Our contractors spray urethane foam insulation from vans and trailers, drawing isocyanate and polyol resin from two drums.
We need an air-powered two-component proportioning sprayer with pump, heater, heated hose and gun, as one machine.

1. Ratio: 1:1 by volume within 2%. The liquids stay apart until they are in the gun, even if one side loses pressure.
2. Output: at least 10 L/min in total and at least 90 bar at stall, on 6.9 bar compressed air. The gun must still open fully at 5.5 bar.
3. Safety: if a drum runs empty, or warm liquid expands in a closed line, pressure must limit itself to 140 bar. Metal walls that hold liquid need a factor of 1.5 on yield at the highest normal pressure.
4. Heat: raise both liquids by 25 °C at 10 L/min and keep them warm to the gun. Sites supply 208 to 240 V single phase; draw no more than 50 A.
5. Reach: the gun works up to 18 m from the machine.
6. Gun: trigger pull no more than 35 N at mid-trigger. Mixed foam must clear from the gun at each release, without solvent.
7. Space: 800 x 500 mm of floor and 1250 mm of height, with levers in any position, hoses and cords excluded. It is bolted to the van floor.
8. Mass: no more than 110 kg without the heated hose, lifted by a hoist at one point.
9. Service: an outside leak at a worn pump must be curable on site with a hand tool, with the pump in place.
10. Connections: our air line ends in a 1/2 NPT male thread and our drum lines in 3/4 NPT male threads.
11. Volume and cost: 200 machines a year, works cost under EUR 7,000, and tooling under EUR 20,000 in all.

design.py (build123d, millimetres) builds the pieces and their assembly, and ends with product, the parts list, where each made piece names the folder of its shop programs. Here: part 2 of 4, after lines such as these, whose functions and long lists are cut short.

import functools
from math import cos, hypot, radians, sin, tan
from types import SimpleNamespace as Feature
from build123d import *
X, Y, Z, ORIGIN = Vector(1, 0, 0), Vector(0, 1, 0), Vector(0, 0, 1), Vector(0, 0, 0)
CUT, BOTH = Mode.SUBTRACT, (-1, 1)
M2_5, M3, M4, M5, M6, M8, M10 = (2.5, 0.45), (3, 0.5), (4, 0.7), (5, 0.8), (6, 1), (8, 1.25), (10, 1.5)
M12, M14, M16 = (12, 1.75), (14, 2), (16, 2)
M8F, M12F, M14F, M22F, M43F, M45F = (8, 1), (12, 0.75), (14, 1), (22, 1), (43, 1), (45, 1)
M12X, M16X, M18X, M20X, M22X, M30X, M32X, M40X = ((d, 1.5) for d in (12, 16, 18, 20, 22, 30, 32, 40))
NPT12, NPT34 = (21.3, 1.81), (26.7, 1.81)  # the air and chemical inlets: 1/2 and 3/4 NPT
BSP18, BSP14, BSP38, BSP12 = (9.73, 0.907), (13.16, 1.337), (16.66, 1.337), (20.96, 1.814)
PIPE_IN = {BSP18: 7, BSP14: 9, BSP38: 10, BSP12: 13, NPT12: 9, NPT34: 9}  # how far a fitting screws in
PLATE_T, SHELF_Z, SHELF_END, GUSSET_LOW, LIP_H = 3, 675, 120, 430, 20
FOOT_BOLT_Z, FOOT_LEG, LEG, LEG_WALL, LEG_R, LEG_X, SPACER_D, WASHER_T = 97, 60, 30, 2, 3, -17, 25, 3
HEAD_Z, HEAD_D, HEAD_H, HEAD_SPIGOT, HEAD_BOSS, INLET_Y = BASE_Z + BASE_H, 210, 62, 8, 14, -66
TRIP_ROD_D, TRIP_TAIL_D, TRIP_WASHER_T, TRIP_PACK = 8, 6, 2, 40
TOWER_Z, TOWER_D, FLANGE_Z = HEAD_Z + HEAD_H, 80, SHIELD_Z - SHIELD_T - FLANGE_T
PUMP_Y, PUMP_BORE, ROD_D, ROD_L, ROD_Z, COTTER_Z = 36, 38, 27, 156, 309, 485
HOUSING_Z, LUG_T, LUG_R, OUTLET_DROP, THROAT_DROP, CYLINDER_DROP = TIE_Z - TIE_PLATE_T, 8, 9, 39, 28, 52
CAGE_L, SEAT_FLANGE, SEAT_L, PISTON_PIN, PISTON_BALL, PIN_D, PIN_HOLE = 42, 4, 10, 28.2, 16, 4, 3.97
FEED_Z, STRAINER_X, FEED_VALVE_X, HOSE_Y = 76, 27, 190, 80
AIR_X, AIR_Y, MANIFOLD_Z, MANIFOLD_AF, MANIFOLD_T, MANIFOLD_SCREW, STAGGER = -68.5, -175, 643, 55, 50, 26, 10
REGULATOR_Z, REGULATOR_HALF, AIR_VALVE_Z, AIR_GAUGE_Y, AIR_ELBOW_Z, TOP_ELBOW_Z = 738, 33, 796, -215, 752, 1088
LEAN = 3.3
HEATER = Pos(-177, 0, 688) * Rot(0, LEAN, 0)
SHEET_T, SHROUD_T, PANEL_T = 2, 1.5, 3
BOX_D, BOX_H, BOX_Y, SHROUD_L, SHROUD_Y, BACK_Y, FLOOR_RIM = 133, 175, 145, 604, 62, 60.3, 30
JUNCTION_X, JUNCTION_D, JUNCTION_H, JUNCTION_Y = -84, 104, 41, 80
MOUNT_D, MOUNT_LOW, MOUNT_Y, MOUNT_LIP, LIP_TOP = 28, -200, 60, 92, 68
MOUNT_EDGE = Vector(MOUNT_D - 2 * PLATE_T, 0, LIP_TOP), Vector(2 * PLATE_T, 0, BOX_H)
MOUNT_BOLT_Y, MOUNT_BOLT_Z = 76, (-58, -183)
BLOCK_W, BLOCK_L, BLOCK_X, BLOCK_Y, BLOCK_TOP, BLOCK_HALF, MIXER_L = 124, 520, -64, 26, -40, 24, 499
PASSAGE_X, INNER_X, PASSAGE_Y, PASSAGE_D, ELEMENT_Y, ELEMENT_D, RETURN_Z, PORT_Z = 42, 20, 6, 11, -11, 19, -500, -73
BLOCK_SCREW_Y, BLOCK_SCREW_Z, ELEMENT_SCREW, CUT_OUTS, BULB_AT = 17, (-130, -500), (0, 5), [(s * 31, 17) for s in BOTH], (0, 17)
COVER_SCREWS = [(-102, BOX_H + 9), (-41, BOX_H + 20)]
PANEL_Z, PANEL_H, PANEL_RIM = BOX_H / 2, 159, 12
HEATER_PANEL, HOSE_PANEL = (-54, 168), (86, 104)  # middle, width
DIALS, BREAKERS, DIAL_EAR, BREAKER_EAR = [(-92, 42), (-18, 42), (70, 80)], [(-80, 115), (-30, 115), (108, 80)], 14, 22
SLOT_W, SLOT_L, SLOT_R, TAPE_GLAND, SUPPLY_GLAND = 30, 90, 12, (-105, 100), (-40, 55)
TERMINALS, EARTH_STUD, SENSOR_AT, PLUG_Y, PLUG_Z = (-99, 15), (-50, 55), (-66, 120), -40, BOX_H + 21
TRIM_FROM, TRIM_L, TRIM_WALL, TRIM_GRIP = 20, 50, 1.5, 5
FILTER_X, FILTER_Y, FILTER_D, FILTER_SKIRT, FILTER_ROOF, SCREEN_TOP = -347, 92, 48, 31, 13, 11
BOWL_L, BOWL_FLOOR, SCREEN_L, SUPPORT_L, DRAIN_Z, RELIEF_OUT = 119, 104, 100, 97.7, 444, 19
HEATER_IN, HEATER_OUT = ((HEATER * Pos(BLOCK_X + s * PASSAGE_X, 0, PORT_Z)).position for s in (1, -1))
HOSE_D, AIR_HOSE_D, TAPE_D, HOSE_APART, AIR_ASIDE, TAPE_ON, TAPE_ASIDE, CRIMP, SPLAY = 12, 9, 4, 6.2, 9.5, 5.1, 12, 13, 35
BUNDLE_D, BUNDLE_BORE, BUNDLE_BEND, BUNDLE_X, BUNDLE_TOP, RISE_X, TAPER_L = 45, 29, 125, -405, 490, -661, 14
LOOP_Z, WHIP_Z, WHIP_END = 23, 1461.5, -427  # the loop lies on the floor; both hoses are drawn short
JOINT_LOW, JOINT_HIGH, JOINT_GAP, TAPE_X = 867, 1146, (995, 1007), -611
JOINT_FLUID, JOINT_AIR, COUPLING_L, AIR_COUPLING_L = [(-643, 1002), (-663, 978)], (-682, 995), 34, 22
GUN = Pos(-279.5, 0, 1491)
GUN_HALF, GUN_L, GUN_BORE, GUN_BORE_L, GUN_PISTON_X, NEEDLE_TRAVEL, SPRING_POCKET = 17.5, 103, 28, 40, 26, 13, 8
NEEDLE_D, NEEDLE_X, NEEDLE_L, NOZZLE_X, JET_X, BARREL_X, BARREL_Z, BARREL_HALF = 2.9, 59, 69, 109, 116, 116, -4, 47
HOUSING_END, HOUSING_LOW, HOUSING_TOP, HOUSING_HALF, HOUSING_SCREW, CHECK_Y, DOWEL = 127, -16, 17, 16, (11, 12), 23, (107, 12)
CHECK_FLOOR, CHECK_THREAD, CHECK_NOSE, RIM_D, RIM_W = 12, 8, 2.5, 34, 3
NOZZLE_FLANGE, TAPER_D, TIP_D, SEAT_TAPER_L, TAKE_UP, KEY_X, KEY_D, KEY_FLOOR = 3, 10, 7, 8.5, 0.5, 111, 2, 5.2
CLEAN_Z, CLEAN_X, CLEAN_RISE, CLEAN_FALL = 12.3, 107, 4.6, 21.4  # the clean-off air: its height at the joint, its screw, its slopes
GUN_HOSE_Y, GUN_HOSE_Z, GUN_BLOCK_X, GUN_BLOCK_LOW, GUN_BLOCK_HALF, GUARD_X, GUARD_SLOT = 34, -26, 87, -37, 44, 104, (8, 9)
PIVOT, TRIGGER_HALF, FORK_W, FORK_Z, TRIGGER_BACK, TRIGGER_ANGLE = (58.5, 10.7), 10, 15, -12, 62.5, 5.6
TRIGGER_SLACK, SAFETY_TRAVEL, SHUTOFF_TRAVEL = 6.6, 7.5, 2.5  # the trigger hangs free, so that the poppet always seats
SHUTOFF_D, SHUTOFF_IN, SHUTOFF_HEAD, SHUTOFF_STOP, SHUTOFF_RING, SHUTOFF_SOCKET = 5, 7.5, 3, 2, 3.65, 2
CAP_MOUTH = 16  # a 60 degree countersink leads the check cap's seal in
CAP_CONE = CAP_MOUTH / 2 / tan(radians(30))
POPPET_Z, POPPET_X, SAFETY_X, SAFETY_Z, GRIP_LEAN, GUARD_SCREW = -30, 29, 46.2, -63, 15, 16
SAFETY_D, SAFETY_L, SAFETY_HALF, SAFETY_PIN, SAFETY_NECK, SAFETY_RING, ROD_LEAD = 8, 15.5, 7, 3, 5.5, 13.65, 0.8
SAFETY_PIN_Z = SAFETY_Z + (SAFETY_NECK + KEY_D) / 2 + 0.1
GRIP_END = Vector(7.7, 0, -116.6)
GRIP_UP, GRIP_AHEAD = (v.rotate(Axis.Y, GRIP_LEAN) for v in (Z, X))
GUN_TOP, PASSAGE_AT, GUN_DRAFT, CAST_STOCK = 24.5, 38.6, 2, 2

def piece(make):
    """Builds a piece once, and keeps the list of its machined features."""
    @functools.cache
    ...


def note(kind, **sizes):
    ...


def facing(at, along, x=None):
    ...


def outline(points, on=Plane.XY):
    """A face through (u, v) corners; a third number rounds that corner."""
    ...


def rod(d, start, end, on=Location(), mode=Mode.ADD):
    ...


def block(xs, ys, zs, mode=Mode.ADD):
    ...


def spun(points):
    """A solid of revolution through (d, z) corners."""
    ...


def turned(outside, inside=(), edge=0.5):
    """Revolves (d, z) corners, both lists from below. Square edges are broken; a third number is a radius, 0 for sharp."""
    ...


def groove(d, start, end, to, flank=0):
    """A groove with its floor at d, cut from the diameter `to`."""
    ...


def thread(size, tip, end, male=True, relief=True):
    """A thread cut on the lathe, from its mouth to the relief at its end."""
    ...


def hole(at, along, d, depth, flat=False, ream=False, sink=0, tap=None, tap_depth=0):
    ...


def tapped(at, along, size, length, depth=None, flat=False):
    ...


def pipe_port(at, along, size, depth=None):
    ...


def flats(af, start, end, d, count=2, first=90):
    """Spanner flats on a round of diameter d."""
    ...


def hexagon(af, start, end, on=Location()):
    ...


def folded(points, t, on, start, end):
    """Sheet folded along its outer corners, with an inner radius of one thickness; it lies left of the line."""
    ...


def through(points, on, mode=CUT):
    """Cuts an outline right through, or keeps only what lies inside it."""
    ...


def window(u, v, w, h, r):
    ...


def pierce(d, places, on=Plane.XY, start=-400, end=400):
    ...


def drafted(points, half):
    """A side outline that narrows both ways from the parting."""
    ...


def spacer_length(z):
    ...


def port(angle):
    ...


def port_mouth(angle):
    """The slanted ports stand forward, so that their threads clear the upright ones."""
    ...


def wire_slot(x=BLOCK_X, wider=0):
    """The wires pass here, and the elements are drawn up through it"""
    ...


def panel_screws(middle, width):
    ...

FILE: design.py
TERMINAL_SCREWS = [(TERMINALS[0], TERMINALS[1] + s * 26) for s in BOTH]


@piece
def make_box_chassis():
    front, y = SHEET_T - BOX_D, BOX_Y - SHEET_T
    with BuildPart() as chassis:
        folded([(front, 0), (0, 0), (0, BOX_H), (front, BOX_H)], SHEET_T, Plane.XZ, -y, y)
        through([(front, -y, 2.5), (1, -y), (1, y), (front, y, 2.5)], Plane.XY, Mode.INTERSECT)
        through(wire_slot(), Plane.XY)
        pierce(12.3, [TAPE_GLAND], end=BOX_H / 2)
        pierce(3.3, TERMINAL_SCREWS, start=BOX_H / 2)
        pierce(5.5, [EARTH_STUD], start=BOX_H / 2)
    return chassis.part


@piece
def make_panel(middle, width):
    mine = lambda places: [(y - middle, z - PANEL_Z) for y, z in places if abs(y - middle) < width / 2]
    with BuildPart() as panel:
        extrude(outline(window(0, 0, width, PANEL_H, 3), Plane.YZ), PANEL_T, dir=-X)
        for y, z in mine(BREAKERS):
            through(window(y, z, 19, 29, 1), Plane.YZ)
        ears = [(y, z + s * BREAKER_EAR) for y, z in mine(BREAKERS) for s in BOTH]
        for y, z in mine(panel_screws(middle, width)) + ears:
            hole((-PANEL_T, y, z), X, 3.4, PANEL_T + 1, sink=6.8)
        for y, z in mine(DIALS):
            hole((-PANEL_T, y, z), X, 7, PANEL_T + 1)
            for s in BOTH:
                hole((-PANEL_T, y, z + s * DIAL_EAR), X, 4.5, PANEL_T + 1, sink=9.1)
    return panel.part


@piece
def make_junction_box():
    x, y, h, gap = JUNCTION_D / 2, JUNCTION_Y - SHROUD_T - 0.2, JUNCTION_H - 2 * SHROUD_T - 0.2, 2 * SHEET_T + 0.5
    shift = lambda places: [(u - JUNCTION_X, v) for u, v in places]
    with BuildPart() as box:
        folded([(-y, h), (-y, 0), (y, 0), (y, h)], SHEET_T, Plane.YZ, gap - x, x - gap)
        folded([(-x, h + 1.5), (-x, 0), (x, 0), (x, h + 1.5)], SHEET_T, Plane.XZ, gap - y, y - gap)
        through(wire_slot(BLOCK_X - JUNCTION_X), Plane.XY)
        pierce(4.5, shift(TERMINAL_SCREWS))
        pierce(5.5, shift([EARTH_STUD]))
        pierce(2.8, shift([(u, z - BOX_H) for u, z in COVER_SCREWS]), Plane.XZ)
        pierce(12.3, [(PLUG_Y, PLUG_Z - BOX_H)], Plane.YZ, start=0)
    return box.part


@piece
def make_junction_cover():
    with BuildPart() as cover:
        folded([(JUNCTION_Y, 0), (JUNCTION_Y, JUNCTION_H), (-JUNCTION_Y, JUNCTION_H), (-JUNCTION_Y, 0)], SHROUD_T, Plane.YZ,
               -JUNCTION_D / 2, JUNCTION_D / 2)
        pierce(4, [(x - JUNCTION_X, z - BOX_H) for x, z in COVER_SCREWS], Plane.XZ)
    return cover.part


# ---------------------------------------------------------------- Gun

def on_grip(ahead, up):
    return GRIP_END + GRIP_AHEAD * ahead + GRIP_UP * up


@functools.cache
def gun_casting(stock):
    back, front = -CAST_STOCK, GUN_L + CAST_STOCK
    side = lambda *corners: [(on_grip(*c).X, on_grip(*c).Z) for c in corners]
    with BuildPart() as casting:
        drafted([*side((-10, 82), (-10, 0), (23, 0), (23, 45)), (42.5, -40)], 13)
        for s in BOTH:  # facets along the grip, above its rim
            for u, v, reach in ((-11, 5, 10), (24, 5, -9)):
                facet = outline([(u, s * v), (u + reach, s * 14), (u, s * 14)], Plane(on_grip(0, 4), x_dir=GRIP_AHEAD, z_dir=GRIP_UP))
                add(Solid.extrude(facet, GRIP_UP * 90), mode=CUT)
        drafted([(36, -70.5), (41, -73), (55, -80.5), (55, -84), (41, -85, 6), (36, -94), (33, -85)], 6)
        drafted([(36, -56.5), (SAFETY_X, -56.5), (SAFETY_X, -69.5), (36, -69.5)], SAFETY_HALF)
        drafted([(back, GUN_TOP), (back, -39), (16, -49), (43, -46), (57, -45), (57, -22), (47, -18), (47, GUN_TOP)], GUN_HALF)
        drafted([(44, 24.4), (44, -7), (60, -7), (66, 8), (96, 8), (96, 18.3)], 6.4)
        drafted([(79, 8.4), (96, 8.4), (96, 17.9), (79, 19.9)], 9)
        drafted([(94, -12), (front, -12), (front, 17), (94, 18.6)], HOUSING_HALF)
        if not stock:
            for faced in ((back, 0), (GUN_L, front)):
                block(faced, (-20, 20), (-50, 30), CUT)
    return casting.part


@piece
def make_gun_body():
    with BuildPart() as body:
        add(gun_casting(0))
        hole(ORIGIN, X, GUN_BORE, GUN_BORE_L, flat=True, ream=True)
        tapped(ORIGIN, X, M30X, 12.5, 15)
        hole(ORIGIN, X, 8, 66, ream=True)
        add(facing((GUN_BORE_L, 0, 0), X) * spun([(0, 0), (8 + 2 * ROD_LEAD, 0), (0, (4 + ROD_LEAD) / tan(radians(30)))]), mode=CUT)  # leads the rod seal in
        tapped((0, 0, POPPET_Z), X, BSP18, 8, POPPET_X + 5.25)
        hole((0, 0, POPPET_Z), X, 6, 60, ream=True)
        hole((GUN_L, 0, 0), -X, 14.5, 11)
        for s in BOTH:
            tapped((GUN_L, s * HOUSING_SCREW[0], HOUSING_SCREW[1]), -X, M4, 11)
        hole((GUN_L, 0, CLEAN_Z), -X.rotate(Axis.Y, CLEAN_RISE), 4.6, GUN_L - GUN_BORE_L)  # clean-off air
        tapped((PASSAGE_AT, 0, GUN_TOP), -Z, M5, 7, GUN_TOP - POPPET_Z)  # from poppet to cylinder, plugged at its mouth
        hole((47.8, GUN_HALF, POPPET_Z), -Y, 2, GUN_HALF)  # vent
        pipe_port(GRIP_END, GRIP_UP, BSP14)
        hole(GRIP_END, GRIP_UP, 6.5, 86)
        tapped(on_grip(GUARD_SCREW, 0), GRIP_UP, M4, 9)
        hole((SAFETY_X - SAFETY_PIN, SAFETY_HALF, SAFETY_PIN_Z), -Y, KEY_D - 0.02, 2 * SAFETY_HALF + 1, ream=True)
        hole((SAFETY_X - SAFETY_L, 13, SAFETY_Z), -Y, 2, 13)  # vent
        hole((SAFETY_X, 0, SAFETY_Z), -X, SAFETY_D, SAFETY_L + 0.8, ream=True)
        hole((PIVOT[0], 6.4, PIVOT[1]), -Y, 4, 14, ream=True)
    return body.part


@piece
def make_rear_cap():
    """It is screwed home by its knurled rim."""
    stop = GUN_PISTON_X - NEEDLE_TRAVEL
    with BuildPart() as cap:
        turned([(27.5, -stop), (27.5, -12), (30, -12), (30, 0), (RIM_D, 0), (RIM_D, RIM_W), (27, RIM_W), (27, 12), (23, 23)],
               [(20, -stop), (20, 19), (0, 19)])
        thread(M30X, -12, 0)
        note("knurl", d=RIM_D, start=0, end=RIM_W)
        hole((0, 0, 23), -Z, 2, 5)
    return cap.part


@piece
def make_gun_piston():
    d, hub = GUN_BORE - 0.08, GUN_BORE_L - GUN_PISTON_X
    with BuildPart() as piston:
        turned([(d, 0), (d, 10), (14, 10), (14, hub), (7.95, hub), (7.95, 42)], [(20, 0), (20, SPRING_POCKET), (0, SPRING_POCKET)], edge=0.3)
        groove(23.8, 3.3, 6.7, d)
        groove(5.6, 29, 31, 7.95)
        tapped((0, 0, 42), -Z, M2_5, 8.5)
        flats(7, 37, 42, 7.95)
    return piston.part


@piece
def make_needle():
    with BuildPart() as needle:
        turned([(2.5, 1), (2.5, 9), (NEEDLE_D, 9.5), (NEEDLE_D, NEEDLE_L)], edge=0.2)
        thread(M2_5, 1, 8.3, relief=False)
    return needle.part


@piece
def make_nozzle():
    """The retainer wedges its 20 degree taper into the housing and on to the needle; the notch keeps its jets on the ports."""
    length = NEEDLE_X + NEEDLE_L - NOZZLE_X
    with BuildPart() as nozzle:
        turned([(12.8, 0), (12.8, NOZZLE_FLANGE), (TAPER_D, NOZZLE_FLANGE), (TIP_D, NOZZLE_FLANGE + SEAT_TAPER_L), (TIP_D, length)], edge=0.3)
        hole(ORIGIN, Z, 6, 2.5, flat=True)
        hole(ORIGIN, Z, NEEDLE_D, length + 1)
        hole((0, 4.3, JET_X - NOZZLE_X), -Y, 1.5, 9.5)
        block((KEY_FLOOR, 7), (-KEY_D / 2 - 0.05, KEY_D / 2 + 0.05), (0, NOZZLE_FLANGE), CUT)
    return nozzle.part


@piece
def make_needle_packing():
    with BuildPart() as packing:
        turned([(5.96, 0), (5.96, 3, 0)], edge=0.3)
        hole(ORIGIN, Z, NEEDLE_D, 4)
    return packing.part


@piece
def make_retainer():
    with BuildPart() as retainer:
        turned([(12.5, 0), (12.5, 15), (14, 15), (14, 21)], edge=0.3)
        thread(M14F, 21, 13, relief=False)
        tapped(ORIGIN, Z, M8F, 10)
        hole(ORIGIN, Z, 6.1, 22)
        flats(11, 0, 6, 12.5)
    return retainer.part

@piece
def make_needle_nut():
    with BuildPart() as nut:
        turned([(12, 0), (12, 7), (8, 7), (8, 24), (5.9, 24), (5.9, 36.5)], edge=0.3)
        groove(6.5, 7, 13, 8.1)
        thread(M8F, 24, 11, relief=False)
        hole(ORIGIN, Z, 3.2, 37.5)
        flats(11, 0, 7, 12, count=6)
    return nut.part


@piece
def make_air_cap():
    """The clean-off air leaves through the gap round the nozzle's tip."""
    with BuildPart() as cap:
        turned([(12, -4.5), (12, 0), (21, 0), (21, 5)], [(TIP_D + 1, -4.5), (TIP_D + 1, 1), (13, 5)], edge=0.4)
        thread(M12F, -4.5, 0)
    return cap.part


@piece
def make_check_cap():
    with BuildPart() as cap:
        turned([(14, -7), (14, 0), (23, 0), (23, 5)], edge=0.4)
        thread(M14F, -7, 0)
        flats(20, 0, 5, 23, count=6)
    return cap.part


def housing_sides():
    """The outlines of the middle and of the barrel across it."""
    return ([(GUN_L, HOUSING_LOW), (HOUSING_END, HOUSING_LOW, 5), (HOUSING_END, 9, 2), (112, HOUSING_TOP, 2), (GUN_L, HOUSING_TOP)],
            [(105, HOUSING_LOW, 5), (HOUSING_END, HOUSING_LOW, 5), (HOUSING_END, 7, 10), (105, 7, 10)])

@piece
def make_nozzle_housing():
    middle, barrel = housing_sides()
    with BuildPart() as housing:
        extrude(outline(middle, Plane.XZ), HOUSING_HALF, both=True)
        extrude(outline(barrel, Plane.XZ), BARREL_HALF, both=True)
        hole((GUN_L, 0, 0), X, 13, NOZZLE_X + NOZZLE_FLANGE + TAKE_UP - GUN_L, flat=True)
        tapped((GUN_L, 0, 0), X, M14F, 6.8, 8.4)
        hole((GUN_L, 0, 0), X, TIP_D - 0.5, 25)
        add(facing((NOZZLE_X + NOZZLE_FLANGE, 0, 0), X) * spun([(0, 0), (TAPER_D, 0), (TIP_D, SEAT_TAPER_L), (0, SEAT_TAPER_L)]), mode=CUT)
        hole((KEY_X, 0, HOUSING_LOW), Z, KEY_D - 0.02, 11, ream=True)
        tapped((HOUSING_END, 0, 0), -X, M12F, 5.7, 6.9, flat=True)
        hole((GUN_L, 0, CLEAN_Z), X, 7, 0.75, flat=True)
        hole((GUN_L, 0, CLEAN_Z), X.rotate(Axis.Y, CLEAN_FALL), 2, 19)
        tapped((CLEAN_X, 0, HOUSING_TOP), -Z, M3, 7.3, 8.2)
        tapped((117, 0, HOUSING_LOW), Z, M5, 7, 8.5)
        for s in BOTH:
            tapped((BARREL_X, s * BARREL_HALF, BARREL_Z), -s * Y, M14F, 9, BARREL_HALF - CHECK_Y, flat=True)
            tapped((BARREL_X, s * CHECK_Y, BARREL_Z), -s * Y, M12F, 9.5, CHECK_Y - CHECK_FLOOR, flat=True)
            hole((BARREL_X, s * BARREL_HALF, BARREL_Z), -s * Y, 15.25, 2, flat=True)
            add(facing((BARREL_X, s * BARREL_HALF, BARREL_Z), -s * Y) * spun([(0, 0), (CAP_MOUTH, 0), (0, CAP_CONE)]), mode=CUT)
            hole((JET_X, s * CHECK_FLOOR, -0.3), -s * Y, 3.5, 9)  # set low, so that its drill clears the thread
            hole((BARREL_X, s * GUN_HOSE_Y, HOUSING_LOW), Z, 3.5, 8)
            hole((DOWEL[0], s * DOWEL[1], HOUSING_LOW), Z, 2.97, 6, ream=True)
            hole((HOUSING_END, s * 12.5, 13), -X, 12, 15, flat=True)
            hole((HOUSING_END - 15, s * HOUSING_SCREW[0], HOUSING_SCREW[1]), -X, 7.6, 4, flat=True)
            hole((GUN_L, s * HOUSING_SCREW[0], HOUSING_SCREW[1]), X, 4.4, 6)
    return housing.part


def gun_block_side():
    return [(GUN_BLOCK_X, HOUSING_LOW, 1), (GUN_BLOCK_X, -35, 1), (98, GUN_BLOCK_LOW, 3), (125, GUN_BLOCK_LOW, 2), (122, HOUSING_LOW, 1)]


@piece
def make_gun_manifold():
    with BuildPart() as manifold:
        extrude(outline(gun_block_side(), Plane.XZ), GUN_BLOCK_HALF, both=True)
        for s in BOTH:
            pipe_port((GUN_BLOCK_X, s * GUN_HOSE_Y, GUN_HOSE_Z), X, BSP14)
            hole((GUN_BLOCK_X, s * GUN_HOSE_Y, GUN_HOSE_Z), X, 4, BARREL_X - GUN_BLOCK_X)
            hole((BARREL_X, s * GUN_HOSE_Y, HOUSING_LOW), -Z, 9.4, 1.15, flat=True)
            hole((BARREL_X, s * GUN_HOSE_Y, HOUSING_LOW), -Z, 3.5, 10)
            tapped((BARREL_X, s * GUN_HOSE_Y, GUN_BLOCK_LOW), Z, M8F, SHUTOFF_IN + 1.5, 13.5)
            hole((BARREL_X, s * GUN_HOSE_Y, GUN_BLOCK_LOW), Z, 10.2, 0.75, flat=True)
            hole((DOWEL[0], s * DOWEL[1], HOUSING_LOW), -Z, 3.1, 4.5)
        hole((117, 0, GUN_BLOCK_LOW), Z, 9, 7, flat=True)
        hole((117, 0, GUN_BLOCK_LOW), Z, 5.5, 22)
        with BuildSketch(Plane.XY.offset(GUN_BLOCK_LOW)):  # open to the rear, so that it slides off the guard
            SlotCenterPoint((GUN_BLOCK_X, 0), (GUARD_X, 0), GUARD_SLOT[0])
        extrude(amount=GUARD_SLOT[1], mode=CUT)
    return manifold.part


@piece
def make_shutoff_valve():
    """The needle's seal runs in its bore, and the bore's floor keeps the needle from backing out"""
    with BuildPart() as gland:
        turned([(8, -SHUTOFF_IN), (8, 0), (13.5, 0), (13.5, SHUTOFF_HEAD)],
               [(SHUTOFF_D + 0.5, -SHUTOFF_IN), (SHUTOFF_D, 0.5 - SHUTOFF_IN), (SHUTOFF_D, -SHUTOFF_STOP), (0, -SHUTOFF_STOP)], edge=0.3)
        thread(M8F, -SHUTOFF_IN, 0)
        tapped((0, 0, SHUTOFF_HEAD), -Z, M4, SHUTOFF_HEAD + SHUTOFF_STOP + 1.5)
        flats(12, 0, SHUTOFF_HEAD, 13.5, count=6)
    return gland.part


@piece
def make_shutoff_needle():
    """Its cone shuts on the edge of the manifold's outlet hole; an O-ring keeps the liquid from its thread"""
    d, top = SHUTOFF_D - 0.05, SHUTOFF_HEAD + 1
    with BuildPart() as needle:
        turned([(2, -12.8), (d, -11.3), (d, -SHUTOFF_STOP), (4, -SHUTOFF_STOP), (4, top)], edge=0.2)
        thread(M4, top, -SHUTOFF_STOP)
        groove(3.5, -SHUTOFF_RING - 0.65, -SHUTOFF_RING + 0.65, d)
        hole((0, 0, top), -Z, SHUTOFF_SOCKET + 0.05, SHUTOFF_SOCKET + 0.5)
        with BuildSketch(Plane.XY.offset(top)):
            RegularPolygon(SHUTOFF_SOCKET / 2, 6, major_radius=False)
        extrude(amount=-SHUTOFF_SOCKET, mode=CUT)
    return needle.part


def trigger_side():
    return [(48, 18, 0.5), (48, 14.5, 0.5), (52, 9, 8), (57, -14, 12), (TRIGGER_BACK, -23, 6), (TRIGGER_BACK, -58, 50), (71, -88, 17),
            (90, -90.5, 1), (89, -86.5, 1), (76.5, -82.5, 9), (70, -47, 7), (73.5, -41, 3), (71, -12, 5), (67.5, -8, 7), (64, 18, 6)]


@piece
def make_trigger():
    with BuildPart() as trigger:
        extrude(outline(trigger_side(), Plane.XZ), TRIGGER_HALF, both=True)
        block((40, 80), (-FORK_W / 2, FORK_W / 2), (FORK_Z, 20), CUT)
        hole((PIVOT[0], TRIGGER_HALF, PIVOT[1]), -Y, 4, 2 * TRIGGER_HALF + 1, ream=True)
    return trigger.part


@piece
def make_trigger_pivot():
    grip = 2 * TRIGGER_HALF + 0.2
    with BuildPart() as pivot:
        turned([(3.96, -grip - 2.2), (3.96, 0), (12, 0), (12, 2)], edge=0.3)
        groove(3.2, -grip - 0.65, -grip, 3.96)  # for an E-clip DIN 6799 3.2
    return pivot.part


@piece
def make_poppet():
    with BuildPart() as poppet:
        turned([(8, 0), (8, 5.4), (5.96, 6), (5.96, TRIGGER_BACK - POPPET_X)], edge=0.3)
        groove(3.5, 6.2, 20, 5.96)
    return poppet.part


@piece
def make_safety():
    """Its flat slides along a cross pin. Pulled out to its stop and turned, it stands on the pin and blocks the trigger."""
    d, out = SAFETY_D - 0.08, -SAFETY_PIN - SAFETY_TRAVEL
    with BuildPart() as safety:
        turned([(d, -SAFETY_L), (d, 0), (23, 0, 4), (23, 9.6, 4)], edge=0.3)
        groove(6.3, -SAFETY_RING - 0.65, -SAFETY_RING + 0.65, d)
        groove(SAFETY_NECK, out - KEY_D / 2, out + KEY_D / 2 + 0.1, d)
        flats(SAFETY_NECK, out - KEY_D / 2, KEY_D / 2 + 0.3 - SAFETY_PIN, d, count=1, first=0)
    return safety.part


GUARD_D, GUARD_BEND, GUARD_FLAT, GUARD_HOLE, GUARD_EAR, GUARD_TOP = 6, 42, 14, 4.3, 6, GUN_BLOCK_LOW + 4
GUARD_END = on_grip(GUARD_SCREW - GUARD_EAR, -GUARD_D / 2)
GUARD_CORNER = GUARD_END + GRIP_AHEAD * (GUARD_X - GUARD_END.X) / GRIP_AHEAD.X


@piece
def make_guard():
    on, d = Plane(GUARD_END, x_dir=GRIP_UP, z_dir=GRIP_AHEAD), GUARD_D
    with BuildPart() as guard:
        with BuildLine():
            FilletPolyline(GUARD_END + GRIP_AHEAD * (GUARD_FLAT + 1.2 * d), GUARD_CORNER, (GUARD_X, 0, GUARD_TOP), radius=GUARD_BEND)
        with BuildSketch(on.offset(GUARD_FLAT + 1.2 * d)) as round_end:
            Circle(d / 2)
        sweep()
        flat = outline(window(0.3 * d, 0, 0.4 * d, 1.96 * d, 0.19 * d), on)
        extrude(flat, GUARD_FLAT)
        loft([Pos(GRIP_AHEAD * GUARD_FLAT) * flat, round_end.sketch.face()])
        rod(GUARD_HOLE, -d, 1, facing(on_grip(GUARD_SCREW, 0), GRIP_UP), CUT)
    return guard.part


# ---------------------------------------------------------------- Bought parts

@piece
def make_screw(d, length, head, high, style):
    with BuildPart() as screw:
        add(spun([(0, -length), (d - (2.6 if style == "tapping" else 0.2 * d), -length), (d, -length + (2.5 if style == "tapping" else 0.1 * d)), (d, 0), (0, 0)]))
        if style == "hex":
            hexagon(head, 0, high)
        elif style == "sunk":
            add(spun([(0, -high), (d, -high), (head, 0), (0, 0)]))
        elif style != "set":
            add(spun([(0, 0), (head, 0), (head, high, high * (0.1 if style == "cap" else 0.6)), (0, high)]))
        top = 0 if style in ("sunk", "set") else high
        if style == "tapping":
            block((-head, head), (-0.5, 0.5), (top - 1.2, top), CUT)
        elif style != "hex":
            with BuildSketch(Plane.XY.offset(top)):
                RegularPolygon(d * (0.4 if style == "cap" else 0.25), 6, major_radius=False)
            extrude(amount=-0.4 * d, mode=CUT)
    return screw.part


@piece
def make_nut(d, af, high, insert=0):
    with BuildPart() as nut:
        hexagon(af, 0, high)
        if insert:
            add(spun([(0, high), (0.94 * af, high), (0.8 * af, insert), (0, insert)]))
        pierce(d, [(0, 0)])
    return nut.part


@piece
def make_ring(outer, inner, length):
    with BuildPart() as ring:
        add(spun([(inner, 0), (outer, 0), (outer, length), (inner, length)]))
    return ring.part


def make_spring(wire, outer, coils, free, fitted):
    return make_ring(outer, outer - 2 * wire, fitted)


# Coil springs: wire, outer diameter, active coils, free and fitted length
DETENT_SPRING, SCREEN_SPRING = (1.2, 7.8, 7, 21.5, 17.8), (1.4, 18, 4, 32, BOWL_FLOOR + FILTER_SKIRT - SCREEN_TOP - SCREEN_L)
TRIP_SPRING = 2, 12, 9, 37.5, TRIP_PACK - 2 * TRIP_WASHER_T
NEEDLE_SPRING, POPPET_SPRING = (2.3, 19.5, 12, 81, GUN_PISTON_X + SPRING_POCKET + 19), (0.7, 7.5, 9, 32, POPPET_X - 7)


@piece
def make_o_ring(bore, cord):
    with BuildPart() as ring:
        Torus((bore + cord) / 2, cord / 2)
    return ring.part


@piece
def make_ball(d):
    with BuildPart() as ball:
        Sphere(d / 2)
    return ball.part


@piece
def make_pin(length, d=PIN_D):
    with BuildPart() as pin:
        turned([(d, 0), (d, length)], edge=d / 10)
    return pin.part


@piece
def make_clip():
    with BuildPart() as clip:
        add(spun([(3.2, 0), (7, 0), (7, 0.6), (3.2, 0.6)]))
        block((0, 4), (-1.3, 1.3), (0, 0.6), CUT)
    return clip.part


@piece
def make_cotter():
    """Its legs are spread after fitting."""
    with BuildPart() as cotter:
        rod(3.2, -13, 13)
        for s in BOTH:
            rod(1.8, 0, 7, facing((0, 0, 12.2), Z.rotate(Axis.Y, s * 50)))
        with Locations(Pos(0, 0, -14.5) * Rot(90, 0, 0)):
            Torus(2.2, 1.2)
    return cotter.part


def legs(*each):
    """A fitting's legs: direction, start, bore, then steps of (kind, size, length); a socket or female thread ends a leg."""
    cuts = []
    for along, z, bore, *steps in each:
        on = facing(ORIGIN, along)
        for kind, size, length in steps:
            if kind in ("female", "socket"):
                cuts.append((size[0] if kind == "female" else size, z - length, z, on))
            elif kind == "hex":
                hexagon(size, z, z + length, on)
            elif kind == "square":
                add(on * Solid.extrude(outline(window(0, 0, size, size, size / 8), Plane.XY.offset(z)), Z * length))
            elif kind == "coil":
                ribs = [(size - 2.4 * (k % 2), z + length * k / (2 * (length // 4))) for k in range(int(2 * (length // 4)) + 1)]
                add(on * spun([(0, z), *ribs, (0, z + length)]))
            elif kind == "cone":
                add(on * spun([(0, z), (size[0], z), (size[1], z + length), (0, z + length)]))
            else:
                rod(size[0] if kind == "male" else size, z, z + length, on)
            if kind in ("male", "female"):
                ends = (z + length, z) if kind == "male" else (z, z - length)
                note("thread", d=size[0], pitch=size[1], male=kind == "male", start=along * ends[0], end=along * ends[1], lathe=False)
            z += length * (kind not in ("female", "socket"))
        if bore:
            cuts.append((bore, -bore / 3, z, on))
    for cut in cuts:
        rod(*cut, CUT)


def male(size, length=0):
    return "male", size, length or PIPE_IN[size]


def female(size, length=0):
    return "female", size, length or PIPE_IN[size] + 1


@piece
def make_fitting(*each):
    with BuildPart() as fitting:
        legs(*each)
    return fitting.part


def make_screw_in(size, bore, *steps):
    """A straight fitting that screws into a port at z = 0."""
    return make_fitting((-Z, 0, bore, male(size)), (Z, 0, bore, *steps))


def make_hose_end(size, af, ferrule, length, guard=0, hose=HOSE_D):
    tail = [("coil", hose + 4.5, guard)] * bool(guard)
    return make_screw_in(size, hose - 4, ("hex", af, 6), ("round", hose + 1, 5), ("round", ferrule, length), *tail,
                         ("socket", hose, 11 + length + guard - CRIMP))


@piece
def make_socket_plug(size, length):
    with BuildPart() as plug:
        legs((-Z, 0, 0, male(size, length)))
        with BuildSketch():
            RegularPolygon(0.23 * size[0], 6, major_radius=False)
        extrude(amount=-4, mode=CUT)
    return plug.part


@piece
def make_trip_screw():
    with BuildPart() as screw:
        legs((-Z, -4.5, 0, ("round", 10, 4.5), ("round", TRIP_TAIL_D, TRIP_PACK), male(M5, 9.5)))
        with BuildSketch(Plane.XY.offset(4.5)):
            RegularPolygon(1.5, 6, major_radius=False)
        extrude(amount=-2.5, mode=CUT)
    return screw.part


@piece
def make_gun_check():
    """Its hollow nose is tightened on the floor of its port, and its thread takes sealant; ball and spring are left out"""
    with BuildPart() as check:
        legs((-Z, 0, 4, male(M12F, CHECK_THREAD), ("round", 10.8, CHECK_NOSE), ("socket", 8.4, 2)))
        with BuildSketch():
            RegularPolygon(2.5, 6, major_radius=False)
        extrude(amount=-3, mode=CUT)
    return check.part


@piece
def make_relief_valve():
    """It screws in along -z and lets off through the barb on +x; poppet and spring are left out"""
    with BuildPart() as valve:
        legs((-Z, RELIEF_OUT, 0, male(BSP14)), (-Z, 0, 0, ("round", 20, RELIEF_OUT - 8), ("hex", 19, 8)),
             (Z, 0, 0, ("round", 20, 20), ("hex", 17, 6)), (X, 0, 0, ("round", 12, 13), ("coil", 9, 16)))
    return valve.part


@piece
def make_gauge(size, stem, d, thick):
    """It faces -x, on a stem of that length."""
    on = facing((0, 0, stem + d / 2), -X)
    with BuildPart() as gauge:
        legs((-Z, 0, 0, male(size, 7)), (Z, 0, 0, ("round", size[0] - 0.5, stem + 3)))
        dial(d, thick, on)
    return gauge.part


def dial(d, thick, on):
    h = thick / 2
    add(on * spun([(0, -h), (d - 2, -h, 1), (d - 2, h - 4), (d, h - 4), (d, h, 0.8), (d - 5, h), (d - 5, h - 2), (0, h - 2)]))
    add([on * Rot(0, 0, 27 * k) * Pos(d / 2 - 8, -0.4, h - 2) * Solid.make_box(4, 0.8, 0.4) for k in range(-5, 6)])
    add(on * Rot(0, 0, 40) * Pos(-4, -0.7, h - 2) * Solid.make_box(d / 2 - 6, 1.4, 1))


@piece
def make_thermometer():
    with BuildPart() as thermometer:
        legs((-Z, 0, 0, male(BSP14), ("round", 4, 14)), (Z, 0, 0, ("hex", 14, 6), ("round", 8, 25)))
        dial(44, 12, Pos(0, 0, 36))
    return thermometer.part


def plug_section(d, play, top):
    """A valve's plug with its stem."""
    end = d / 2 - 1 - play / 2
    return [(0, -end), (d - play, -end), (d - play, end), (6 - play, end), (6 - play, top), (0, top)]


@piece
def make_valve(plug, reach, *each):
    """A ball valve's body: the flow runs along z and the stem along x."""
    with BuildPart() as valve:
        legs(*each, (X, 0, 0, ("round", plug + 3, reach)))
        add(facing(ORIGIN, X) * spun(plug_section(plug, 0, reach)), mode=CUT)
    return valve.part


@piece
def make_lever(plug, reach, bore, crank, length, wide):
    """Ball, stem and lever; lever and port both point along z, so a lever in line with its pipe is open."""
    x = reach + 0.3
    with BuildPart() as lever:
        add(facing(ORIGIN, X) * spun(plug_section(plug, 0.1, x + 1)))
        rod(bore, -plug, plug, facing(ORIGIN, Z), CUT)
        side = [(x, -wide / 2), (x, 9), (x + crank, 10 + 1.2 * crank), (x + crank, length)]
        extrude(outline(side + [(u + 2.5, v) for u, v in side[::-1]], Plane.XZ), wide / 2, both=True)
        extrude(outline(window(x + crank + 1.25, 0, 4, wide + 1.5, 1.5), Plane.XY.offset(0.58 * length)), 0.42 * length + 0.5)
        hexagon(11, x + 2.5, x + 7, facing(ORIGIN, X))
    return lever.part


@piece
def make_regulator():
    with BuildPart() as regulator:
        legs((X, 0, 0, ("round", 37, 24), ("round", 37.6, 7)),
             (-X, 0, 0, ("round", 40, 11), ("round", 73, 7), ("round", 71, 1), ("round", 73, 6), ("cone", (48, 42), 3),
              ("cone", (42, 34), 50), ("cone", (34, 24), 3), ("round", 20, 10), ("hex", 15, 5), female(M10, 30)),
             *((way, 0, 12, ("round", 26, REGULATOR_HALF), female(BSP12)) for way in (Z, -Z)))
        for k in range(6):
            rod(7, 25, 27, facing(ORIGIN, -X) * Rot(0, 0, 30 + 60 * k) * Pos(31, 0, 0))
        on = facing((0, 0, AIR_ELBOW_Z - REGULATOR_Z), -Y)
        rod(16, 11, 22, on)
        rod(BSP18[0], 14, 22, on, CUT)
        note("thread", d=BSP18[0], pitch=BSP18[1], male=False, start=(on * Pos(0, 0, 22)).position, end=(on * Pos(0, 0, 14)).position, lathe=False)
    return regulator.part


@piece
def make_regulator_handle():
    with BuildPart() as handle:
        legs((X, -116, 0, ("round", 9, 10), male(M10, 30)))
        rod(4.5, -25, 25, Pos(-111, 0, 0))
    return handle.part


@piece
def make_strainer():
    with BuildPart() as strainer:
        add(facing(ORIGIN, X) * spun([(0, -26), (34, -26), (42, 0, 120), (34, 26), (0, 26)]))
        legs((Vector(-0.5, -0.62, -0.6).normalized(), 0, 0, ("round", 32, 40), ("hex", 27, 7), ("square", 12, 8)),
             *((way, 26, 19, ("hex", 32, 15.5), female(NPT34, 11)) for way in (X, -X)))
    return strainer.part


@piece
def make_lifting_eye():
    with BuildPart() as eye:
        rod(58, -11, 11, facing((0, 0, 33), X))
        rod(34, -11, 11, facing((0, 0, 33), X), CUT)
        through([(-11, 0), (11, 0), (11, 34), (7, 62.1, 4), (-7, 62.1, 4), (-11, 34)], Plane.XZ, Mode.INTERSECT)
        legs((-Z, 0, 0, male(M16, 40)), (Z, 0, 0, ("round", 40, 7)))
    return eye.part


@piece
def make_earth_lug():
    with BuildPart() as lug:
        legs((-Z, 0, 0, male(M5, 9)), (Z, 0, 0, ("round", 9, 15)))
        rod(12.5, 3, 8, facing((0, 0, 14.5), -Y))
        block((-7, 7), (-8, -7), (14, 15), CUT)
    return lug.part


@piece
def make_screen():
    with BuildPart() as screen:
        add(spun([(0, 0), (18, 0), (18, SCREEN_L), (16.4, SCREEN_L), (16.4, 2), (0, 2)]))
        for k in range(3):  # the mesh
            add(Rot(0, 0, 30 + 60 * k) * Pos(-10, -1.5, 8) * Solid.make_box(20, 3, SCREEN_L - 16), mode=CUT)
    return screen.part


@piece
def make_element():
    """Its split sheath slides in cold with play, and spreads on to the bore when hot."""
    with BuildPart() as element:
        rod(ELEMENT_D - 0.2, RETURN_Z + 10, 10)
        extrude(outline(window(0, 5.5, 20, 31, 6)), 1.5)
        pierce(4.5, [(0, ELEMENT_SCREW[1] - ELEMENT_Y)])
        for s in BOTH:
            rod(3, 10, 16, Pos(s * 5, 0, 0))
    return element.part

@piece
def make_mixer():
    d = PASSAGE_D - 0.3
    with BuildPart() as mixer:
        block((0.5 - d / 2, d / 2 - 0.5), (-0.3, 0.3), (-MIXER_L, 0))
        for z in (0, 4 - MIXER_L):
            add(spun([(d - 1.6, z - 4), (d, z - 4), (d, z), (d - 1.6, z)]))
    return mixer.part


@piece
def make_switchgear(deep, wide, high, rows, ears):
    """A control or breaker behind a panel at x = 0, its rows of terminals at the back; the rocker is drawn fixed"""
    with BuildPart() as unit:
        block((0, deep), (-wide / 2, wide / 2), (-high / 2, high / 2))
        for i in BOTH:
            for j in rows:
                block((deep, deep + 6), (i * 8 - 3, i * 8 + 3), (j * 12 - 0.5, j * 12 + 0.5))
        for s in BOTH:
            tapped((0, 0, s * ears), X, M3 if ears == BREAKER_EAR else M4, 7)
        if ears == BREAKER_EAR:
            block((-PANEL_T, 0), (-9, 9), (-14, 14))
        else:
            rod(6, 0, 15, facing(ORIGIN, X), CUT)
    return unit.part

@piece
def make_knob():
    with BuildPart() as knob:
        add(spun([(0, -PANEL_T - 15), (5.95, -PANEL_T - 15), (5.95, 0.3), (19, 0.3), (15, 11, 1), (0, 11)]))
        add([Rot(0, 0, 27 * k) * Pos(4.5, -0.3, 10.6) * Solid.make_box(4, 0.6, 1) for k in range(11)], mode=CUT)
    return knob.part


@piece
def make_terminal_block():
    with BuildPart() as terminals:
        block((-14, 14), (-32, 32), (0, 3))
        block((-14, 14), (-20, 20), (0, 26))
        pierce(4.5, [(0, y - TERMINALS[1]) for x, y in TERMINAL_SCREWS])
    return terminals.part


@piece
def make_grommet():
    with BuildPart() as grommet:
        for wider, low, high in ((5, -4, -2), (0, -2, 2), (5, 2, 4)):
            extrude(outline(wire_slot(0, wider), Plane.XY.offset(low)), high - low)
        through(wire_slot(0, -6), Plane.XY)
    return grommet.part


@piece
def make_edge_trim():
    """It clips over the mount's far edge, where the sensor's cable crosses"""
    half = PLATE_T / 2 - 0.1
    with BuildPart() as trim:
        extrude(outline(window((TRIM_WALL - TRIM_GRIP) / 2, 0, TRIM_GRIP + TRIM_WALL, PLATE_T + 2 * TRIM_WALL, 1)), TRIM_L)
        block((-TRIM_GRIP, 0), (-half, half), (0, TRIM_L), CUT)
    return trim.part


@piece
def make_sensor():
    with BuildPart() as sensor:
        block((-9, 9), (0, 2), (-8, 30))
        rod(30, -35, 35, facing((0, 16, 32), X))
        pierce(4.5, [(0, 0)], Plane.XZ)
    return sensor.part


def run(d, bore, path):
    """Sweeps a hose through corners; between the ends each is (point, bend radius)."""
    points = [Vector(path[0]), *(Vector(p) for p, _ in path[1:-1]), Vector(path[-1])]
    with BuildLine(mode=Mode.PRIVATE) as line:
        FilletPolyline(points, radius=[r for _, r in path[1:-1]])
    on = Plane(points[0], z_dir=points[1] - points[0])
    sweep(Face(Wire.make_circle(d / 2, on), [Wire.make_circle(bore / 2, on)] * bool(bore)), line.wire())


def make_hose(d, bore, path):
    with BuildPart() as hose:
        run(d, bore, path)
    return hose.part


def make_insulation(path, end):
    with BuildPart() as cover:
        run(BUNDLE_D, BUNDLE_BORE, path)
        add(end * spun([(BUNDLE_BORE, 0), (BUNDLE_D, 0), (BUNDLE_BORE, TAPER_L - 2.7)]))
    return cover.part


@piece
def make_end_band():
    """Tape that bundles the hoses and draws the insulation's end down on to them."""
    neck = 2 * AIR_ASIDE + AIR_HOSE_D - 0.6
    with BuildPart() as band:
        for wall, mode in ((0.5, Mode.ADD), (-0.2, CUT)):
            with BuildSketch(Plane.XY.offset(TAPER_L)):
                for x, y, d in ((0, HOSE_APART, HOSE_D), (0, -HOSE_APART, HOSE_D), (-AIR_ASIDE, 0, AIR_HOSE_D), (TAPE_ASIDE, 0, TAPE_D)):
                    with Locations((x, y)):
                        Circle(d / 2 + wall)
                make_hull()
            extrude(amount=-100, mode=mode)
        add(spun([(BUNDLE_D, 0), (BUNDLE_D + 1, 0), (neck + 1, TAPER_L - 1), (neck, TAPER_L - 1.5)]))
    return band.part


@piece
def make_sleeve_band():
    """Three turns of duct tape."""
    with BuildPart() as band:
        for k in range(3):
            add(Pos(0, 0, -5 - 14 * k) * Rot(0, 7, 0) * spun([(0, -7.5), (BUNDLE_D + 2, -7.5), (BUNDLE_D + 3.2, 7), (0, 7)]))
        add(spun([(0, -50), (BUNDLE_D, -50), (BUNDLE_D, 0), (BUNDLE_D + 4, 7), (0, 7)]), mode=CUT)
    return band.part


def make_sleeve(neck, mouth):
    """The slit foam sleeve over one side of the hose joint; in use it closes all round, here its front half is left off"""
    s = 1 if mouth > neck else -1
    rows = [(0, 0, BUNDLE_D / 2), (7, 0.3, 23.5), (15, 1.5, 28), (29, 6, 41), (43, 10.5, 53), (51, 11.7, 57), (58, 12, 58)]
    with BuildPart() as sleeve:
        for wall, mode in ((0, Mode.ADD), (1, CUT)):
            rings = [Face(Wire.make_circle(r - wall * min(9, r - 16), Plane((x, 0, s * z)))) for z, x, r in rows]
            loft(rings, mode=mode)
            extrude(rings[-1], abs(mouth - neck) - rows[-1][0], dir=s * Z, mode=mode)
        block((-80, 80), (-80, 0), (s * 2, s * 200), CUT)
    return sleeve.part


def make_heat_tape(path, joint, cut_out=None):
    with BuildPart() as tape:
        run(TAPE_D, 0, path)
        if cut_out:  # it lies on both hoses
            rod(6, 0, 24, cut_out)
        x, y, z = path[-1]
        block((x - 5, x + 3), (y - 7, y + 7), (z, joint))
    return tape.part


def along_main(y, inward):
    """The corners of a line inside the main bundle."""
    bend = BUNDLE_BEND - inward
    return [((BUNDLE_X - inward, y, LOOP_Z + inward), bend), ((RISE_X + inward, y, LOOP_Z + inward), bend)]


def along_whip(y, inward):
    return [((RISE_X + inward, y, WHIP_Z - inward), BUNDLE_BEND - inward)]


def at(place, z=0.0):
    return (place * Pos(0, 0, z)).position


if __name__ == "__main__":
    up = lambda z: Pos(0, 0, z)
    FLIP, ALONG_X = Rot(180, 0, 0), Rot(0, 90, 0)
    PUMPS = [Pos(0, -PUMP_Y, 0), Pos(0, PUMP_Y, 0) * Rot(0, 0, 180)]
    BLOCKS = [HEATER * Pos(BLOCK_X, s * BLOCK_Y, BLOCK_TOP) * Rot(0, 0, 90 - 90 * s) for s in BOTH]
    FILTERS = [Pos(FILTER_X, s * FILTER_Y, HEATER_OUT.Z) for s in BOTH]
    MANIFOLD = Pos(AIR_X, AIR_Y, MANIFOLD_Z)
    AIR_VALVE = facing((AIR_X, AIR_Y, AIR_VALVE_Z), Z, -X)
    FEED_VALVES = [facing((FEED_VALVE_X, s * PUMP_Y, FEED_Z), X, s * Y) for s in BOTH]
    DRAINS = [facing((FILTER_X, s * FILTER_Y, DRAIN_Z), -Z, -X) for s in BOTH]
    MOUNTS = [[HEATER * Pos(MOUNT_D, s * MOUNT_BOLT_Y, z) * ALONG_X for s in BOTH] for z in MOUNT_BOLT_Z]
    WASHERS = [m * up(spacer_length(z) + PLATE_T / cos(radians(LEAN)) + WASHER_T) for z, row in zip(MOUNT_BOLT_Z, MOUNTS) for m in row]
    air_port = lambda angle, out=0: MANIFOLD * facing(port_mouth(angle) + port(angle) * out, port(angle), Y.cross(port(angle)))
    on_panel = lambda y, z, out=0: HEATER * Pos(-BOX_D - out, y, z)
    on_gun = lambda x, y=0, z=0, way=X: GUN * facing((x, y, z), way)
    PANEL_SCREWS = panel_screws(*HEATER_PANEL) + panel_screws(*HOSE_PANEL)
    BREAKER_SCREWS = [(y, z + s * BREAKER_EAR) for y, z in BREAKERS for s in BOTH]
    BOWL_Z, PLUG_X = HEATER_OUT.Z - FILTER_SKIRT, JUNCTION_X + JUNCTION_D / 2
    GLAND_AT = HEATER * facing((SUPPLY_GLAND[0], BOX_Y, SUPPLY_GLAND[1]), Y, X)
    EDGE_UP = MOUNT_EDGE[1] - MOUNT_EDGE[0]
    FAR_EDGE = HEATER * facing(MOUNT_EDGE[0] + Y * (MOUNT_Y - PLATE_T / 2), EDGE_UP, Y.cross(EDGE_UP))
    RELIEFS = [f * facing(Y * (FILTER_D / 2 + RELIEF_OUT), Y, -Z) for f in FILTERS]  # behind the filters

    # Where the hose ends screw in
    PUMP_ENDS = [facing((0, s * HOSE_Y, HOUSING_Z - OUTLET_DROP - 13), -Z) for s in BOTH]
    HEATER_ENDS = [facing(HEATER_IN + (0, s * HOSE_Y, -66), -Z) for s in BOTH]
    SPLAYS = [facing((BUNDLE_X, s * FILTER_Y, HEATER_OUT.Z), (0, -s * sin(radians(SPLAY)), -cos(radians(SPLAY))), X) for s in BOTH]
    COUPLINGS = [Pos(x, s * HOSE_APART, z) for s, (x, z) in zip(BOTH, JOINT_FLUID)]
    AIR_COUPLING = Pos(JOINT_AIR[0], 0, JOINT_AIR[1])
    GUN_ENDS = [on_gun(GUN_BLOCK_X - 35, s * GUN_HOSE_Y, GUN_HOSE_Z, -X) for s in BOTH]
    GRIP = GUN * facing(GRIP_END, -GRIP_UP, GRIP_AHEAD)
    AIR_ENDS = [air_port(210, 5), AIR_COUPLING * FLIP, AIR_COUPLING * up(AIR_COUPLING_L), GRIP * up(56)]
    MOTOR_ENDS = [AIR_VALVE * up(27), facing((0, INLET_Y - 34, TOP_ELBOW_Z), -Y)]

    # Hoses
    pump_hose = make_hose(HOSE_D, 8, [(0, 0, at(PUMP_ENDS[0], CRIMP).Z), ((0, 0, 120), 100), ((HEATER_IN.X, 0, 120), 100),
                                      (HEATER_IN.X, 0, at(HEATER_ENDS[0], CRIMP).Z)])
    motor_hose = make_hose(24, 13, [at(MOTOR_ENDS[0], 7), ((AIR_X, AIR_Y, 925), 75), ((0, AIR_Y, 985), 75), ((0, AIR_Y, TOP_ELBOW_Z), 45),
                                    at(MOTOR_ENDS[1], 7)])
    main_hoses, whip_hoses = [], []
    for s, splay, coupling, gun_end in zip(BOTH, SPLAYS, COUPLINGS, GUN_ENDS):
        x, y, z = coupling.position
        main_hoses.append(make_hose(HOSE_D, 8, [
            at(splay, 22 + CRIMP), (at(splay, (FILTER_Y - HOSE_APART) / sin(radians(SPLAY))), 25), *along_main(y, 0),
            ((RISE_X, y, JOINT_LOW + 8), 25), ((x, y, z - 68), 25), (x, y, z - CRIMP)]))
        whip_hoses.append(make_hose(HOSE_D, 8, [
            (x, y, z + COUPLING_L + CRIMP), ((x, y, z + COUPLING_L + 68), 20), ((RISE_X, y, JOINT_HIGH - 6), 20), *along_whip(y, 0),
            ((WHIP_END + 12, y, WHIP_Z), 60), (at(gun_end, 105), 60), at(gun_end, CRIMP)]))
    main_air = make_hose(AIR_HOSE_D, 5, [
        at(AIR_ENDS[0], CRIMP), (at(AIR_ENDS[0], 62), 35), ((-150, AIR_Y, 431), 36), ((-220, -160, 431), 36), ((-348, -104, 737), 65),
        ((-455, -60, 737), 48), ((BUNDLE_X - AIR_ASIDE, 0, BUNDLE_TOP + 12), 40), *along_main(0, AIR_ASIDE),
        ((RISE_X + AIR_ASIDE, 0, 872), 14), ((-648, 20, 900), 14), ((-677, 22, 925), 14), ((JOINT_AIR[0], 0, 955), 14), at(AIR_ENDS[1], CRIMP)])
    loop = at(GRIP, 250) - GRIP_AHEAD * 128
    whip_air = make_hose(AIR_HOSE_D, 5, [
        at(AIR_ENDS[2], CRIMP), ((JOINT_AIR[0], 0, 1060), 14), ((-677, 22, 1090), 14), ((-648, 20, 1113), 14), ((RISE_X + AIR_ASIDE, 0, 1141), 14),
        *along_whip(0, AIR_ASIDE), (loop + GRIP_UP * (WHIP_Z - AIR_ASIDE - loop.Z) / GRIP_UP.Z, 22), (loop, 63), (at(GRIP, 250), 63),
        at(AIR_ENDS[3], CRIMP)])
    slack = lambda z, s: [((RISE_X - TAPE_ON, 0, z - s * 45), 20), ((RISE_X - TAPE_ASIDE, 0, z - s * 20), 20), ((RISE_X - TAPE_ASIDE, 0, z + s * 5), 8),
                          ((-668, -19, z + s * 25), 8), ((TAPE_X - 18, -19, z + s * 50), 8),
                          ((TAPE_X - 18, -19, z + s * 86), 4.4), ((TAPE_X - 9, -19, z + s * 86), 4.4), ((TAPE_X - 9, -19, z + s * 58), 4.4),
                          ((TAPE_X, -19, z + s * 58), 4.4), (TAPE_X, -19, z + s * 112)]
    TAPE_START, TAPE_JOINT = Vector(BUNDLE_X + TAPE_ASIDE, 0, BUNDLE_TOP + 2), (JOINT_LOW + JOINT_HIGH) / 2
    main_tape = make_heat_tape([TAPE_START, (TAPE_START - Z * 55, 20), ((BUNDLE_X + TAPE_ON, 0, BUNDLE_TOP - 80), 20), *along_main(0, -TAPE_ON),
                                *slack(JOINT_LOW, 1)], TAPE_JOINT, Pos(BUNDLE_X + TAPE_ON + 1.5, 0, BUNDLE_TOP - 250))
    whip_tape = make_heat_tape([(WHIP_END + 2, 0, WHIP_Z + TAPE_ASIDE), ((WHIP_END - 50, 0, WHIP_Z + TAPE_ASIDE), 20),
                                ((WHIP_END - 80, 0, WHIP_Z + TAPE_ON), 20), *along_whip(0, -TAPE_ON), *slack(JOINT_HIGH, -1)], TAPE_JOINT)
    TAPERS = [Pos(BUNDLE_X, 0, BUNDLE_TOP - TAPER_L), facing((WHIP_END - TAPER_L, 0, WHIP_Z), X, Z)]
    main_cover = make_insulation([at(TAPERS[0]), *along_main(0, 0), (RISE_X, 0, JOINT_LOW)], TAPERS[0])
    whip_cover = make_insulation([(RISE_X, 0, JOINT_HIGH), *along_whip(0, 0), at(TAPERS[1])], TAPERS[1])

    # Fittings and valves
    elbow = lambda cube, bore, *each: make_fitting((Z, -cube / 2, 0, ("square", cube, cube)), *((way, 0, bore, *steps) for way, *steps in each))
    inlet_nipple = make_screw_in(BSP12, 14, ("round", 20.5, 16), ("hex", 28, 8), male(BSP12))
    feed_elbow = make_fitting((X, -17, 16, ("hex", 26.9, STRAINER_X + 17), male(NPT34, 10)),
                              (Z, 0, 14, ("round", 22, 14), ("hex", 25, 18), female(BSP12)))
    feed_union = make_screw_in(NPT34, 18, ("round", 24, 3), ("hex", 28, 8), ("round", 24, 3), ("hex", 28, 10), ("round", 24, 7),
                               ("hex", 28, 8), ("round", 24, 6), male(NPT34))
    feed_valve = make_valve(20, 17, (-Z, 0, 14, ("hex", 28, 12), ("round", 30, 23), female(NPT34)),
                            (Z, 0, 14, ("hex", 28, 12), ("round", 35, 6), ("hex", 30, 10), female(NPT34, 12)))
    air_valve = make_valve(15, 19, (-Z, 0, 10, ("hex", 24, 21), ("round", 20.5, 4), male(BSP12)), (Z, 0, 10, ("hex", 24, 27), female(BSP12)))
    drain_valve = make_valve(10, 16, (-Z, 0, 6, ("hex", 19, 16), ("hex", 18, 8), ("round", 13.5, BOWL_Z - BOWL_L - DRAIN_Z - 24), male(BSP14)),
                             (Z, 0, 6, ("hex", 19, 16), ("hex", 18, 8), ("coil", 13.7, 12)))
    pump_elbow = elbow(19, 9, (Y, ("round", 16.5, HOSE_Y - PUMP_Y - 26), male(BSP38)), (-Z, ("square", 20, 13), female(BSP38, 10.5)))
    heater_elbow = elbow(22, 9, (Y, ("round", 16.5, HOSE_Y - BLOCK_Y - BLOCK_HALF), male(BSP38)), (-Z, ("round", 21, 16), female(BSP38)))
    inlet_check = make_screw_in(BSP38, 9, ("round", 23, 7), ("hex", 24, 11), ("round", 23, 5), ("hex", 24, 11), ("round", 20, 7),
                                ("hex", 20, 9), female(BSP38))
    outlet_tee = make_fitting((-X, -11, 8, ("square", 23, 29), female(BSP38)), (-Y, 10, 6, ("round", 20, 8), female(BSP14)),
                              (Y, 10, 9, ("round", 16.5, FILTER_Y - BLOCK_Y - BLOCK_HALF - 10), male(BSP38)))
    nipple_l = HEATER_OUT.X - 18 - FILTER_X - FILTER_D / 2
    filter_nipple = make_screw_in(BSP38, 9, ("round", 16.5, 4), ("hex", 19, 7), ("round", 16.5, nipple_l - 11), male(BSP38))
    KEYED = BSP14, BSP38  # isocyanate and resin hoses have unlike threads, so that they can't be crossed
    iso_elbow, resin_elbow = (make_fitting((Z, -9, 8, ("hex", 19.5, 31), female(size)),
                                           (X, 0, 8, ("round", 16, 15), ("hex", 20, 8), ("round", 15, 3), ("hex", 17.5, 6),
                                            ("round", 16.5, FILTER_X - FILTER_D / 2 - BUNDLE_X - 32), male(BSP38))) for size in KEYED)
    air_inlet = make_fitting((Z, -26, 12, ("square", 25, 47), ("round", 20.5, 5.5), male(BSP12)),
                             (-Y, 0, 12, ("round", 20, 16), ("hex", 24.5, 18), female(NPT12)))
    air_union = make_screw_in(BSP12, 12, ("round", 20.5, 2), ("hex", 22, 5), ("round", 19, 2), ("hex", 22, 10), ("round", 20, 5),
                              ("hex", 22, 6.5), ("round", 20.5, 4), male(BSP12))
    gauge_elbow = elbow(16, 4, (Y, ("round", 10, AIR_Y - AIR_GAUGE_Y - 22), male(BSP18, 7)), (Z, ("round", 14, 14), female(BSP18, 8)))
    riser_l = TOP_ELBOW_Z - 24 - TOWER_Z
    top_elbow = elbow(27, 14, (-Z, ("hex", 26, 24), female(BSP12)), (-Y, ("round", 24, 18), ("hex", 30.5, 16), female(NPT34)))
    motor_end = lambda size, af: make_screw_in(size, 10, ("hex", af, 7), ("coil", 14.4, 20))
    coupling = lambda size, af, length: make_fitting((Z, 0, 6, ("hex", af, 11), ("round", af - 1, 1), ("hex", af, length - 12), female(size)),
                                                     (-Z, 0, 0, female(size)))
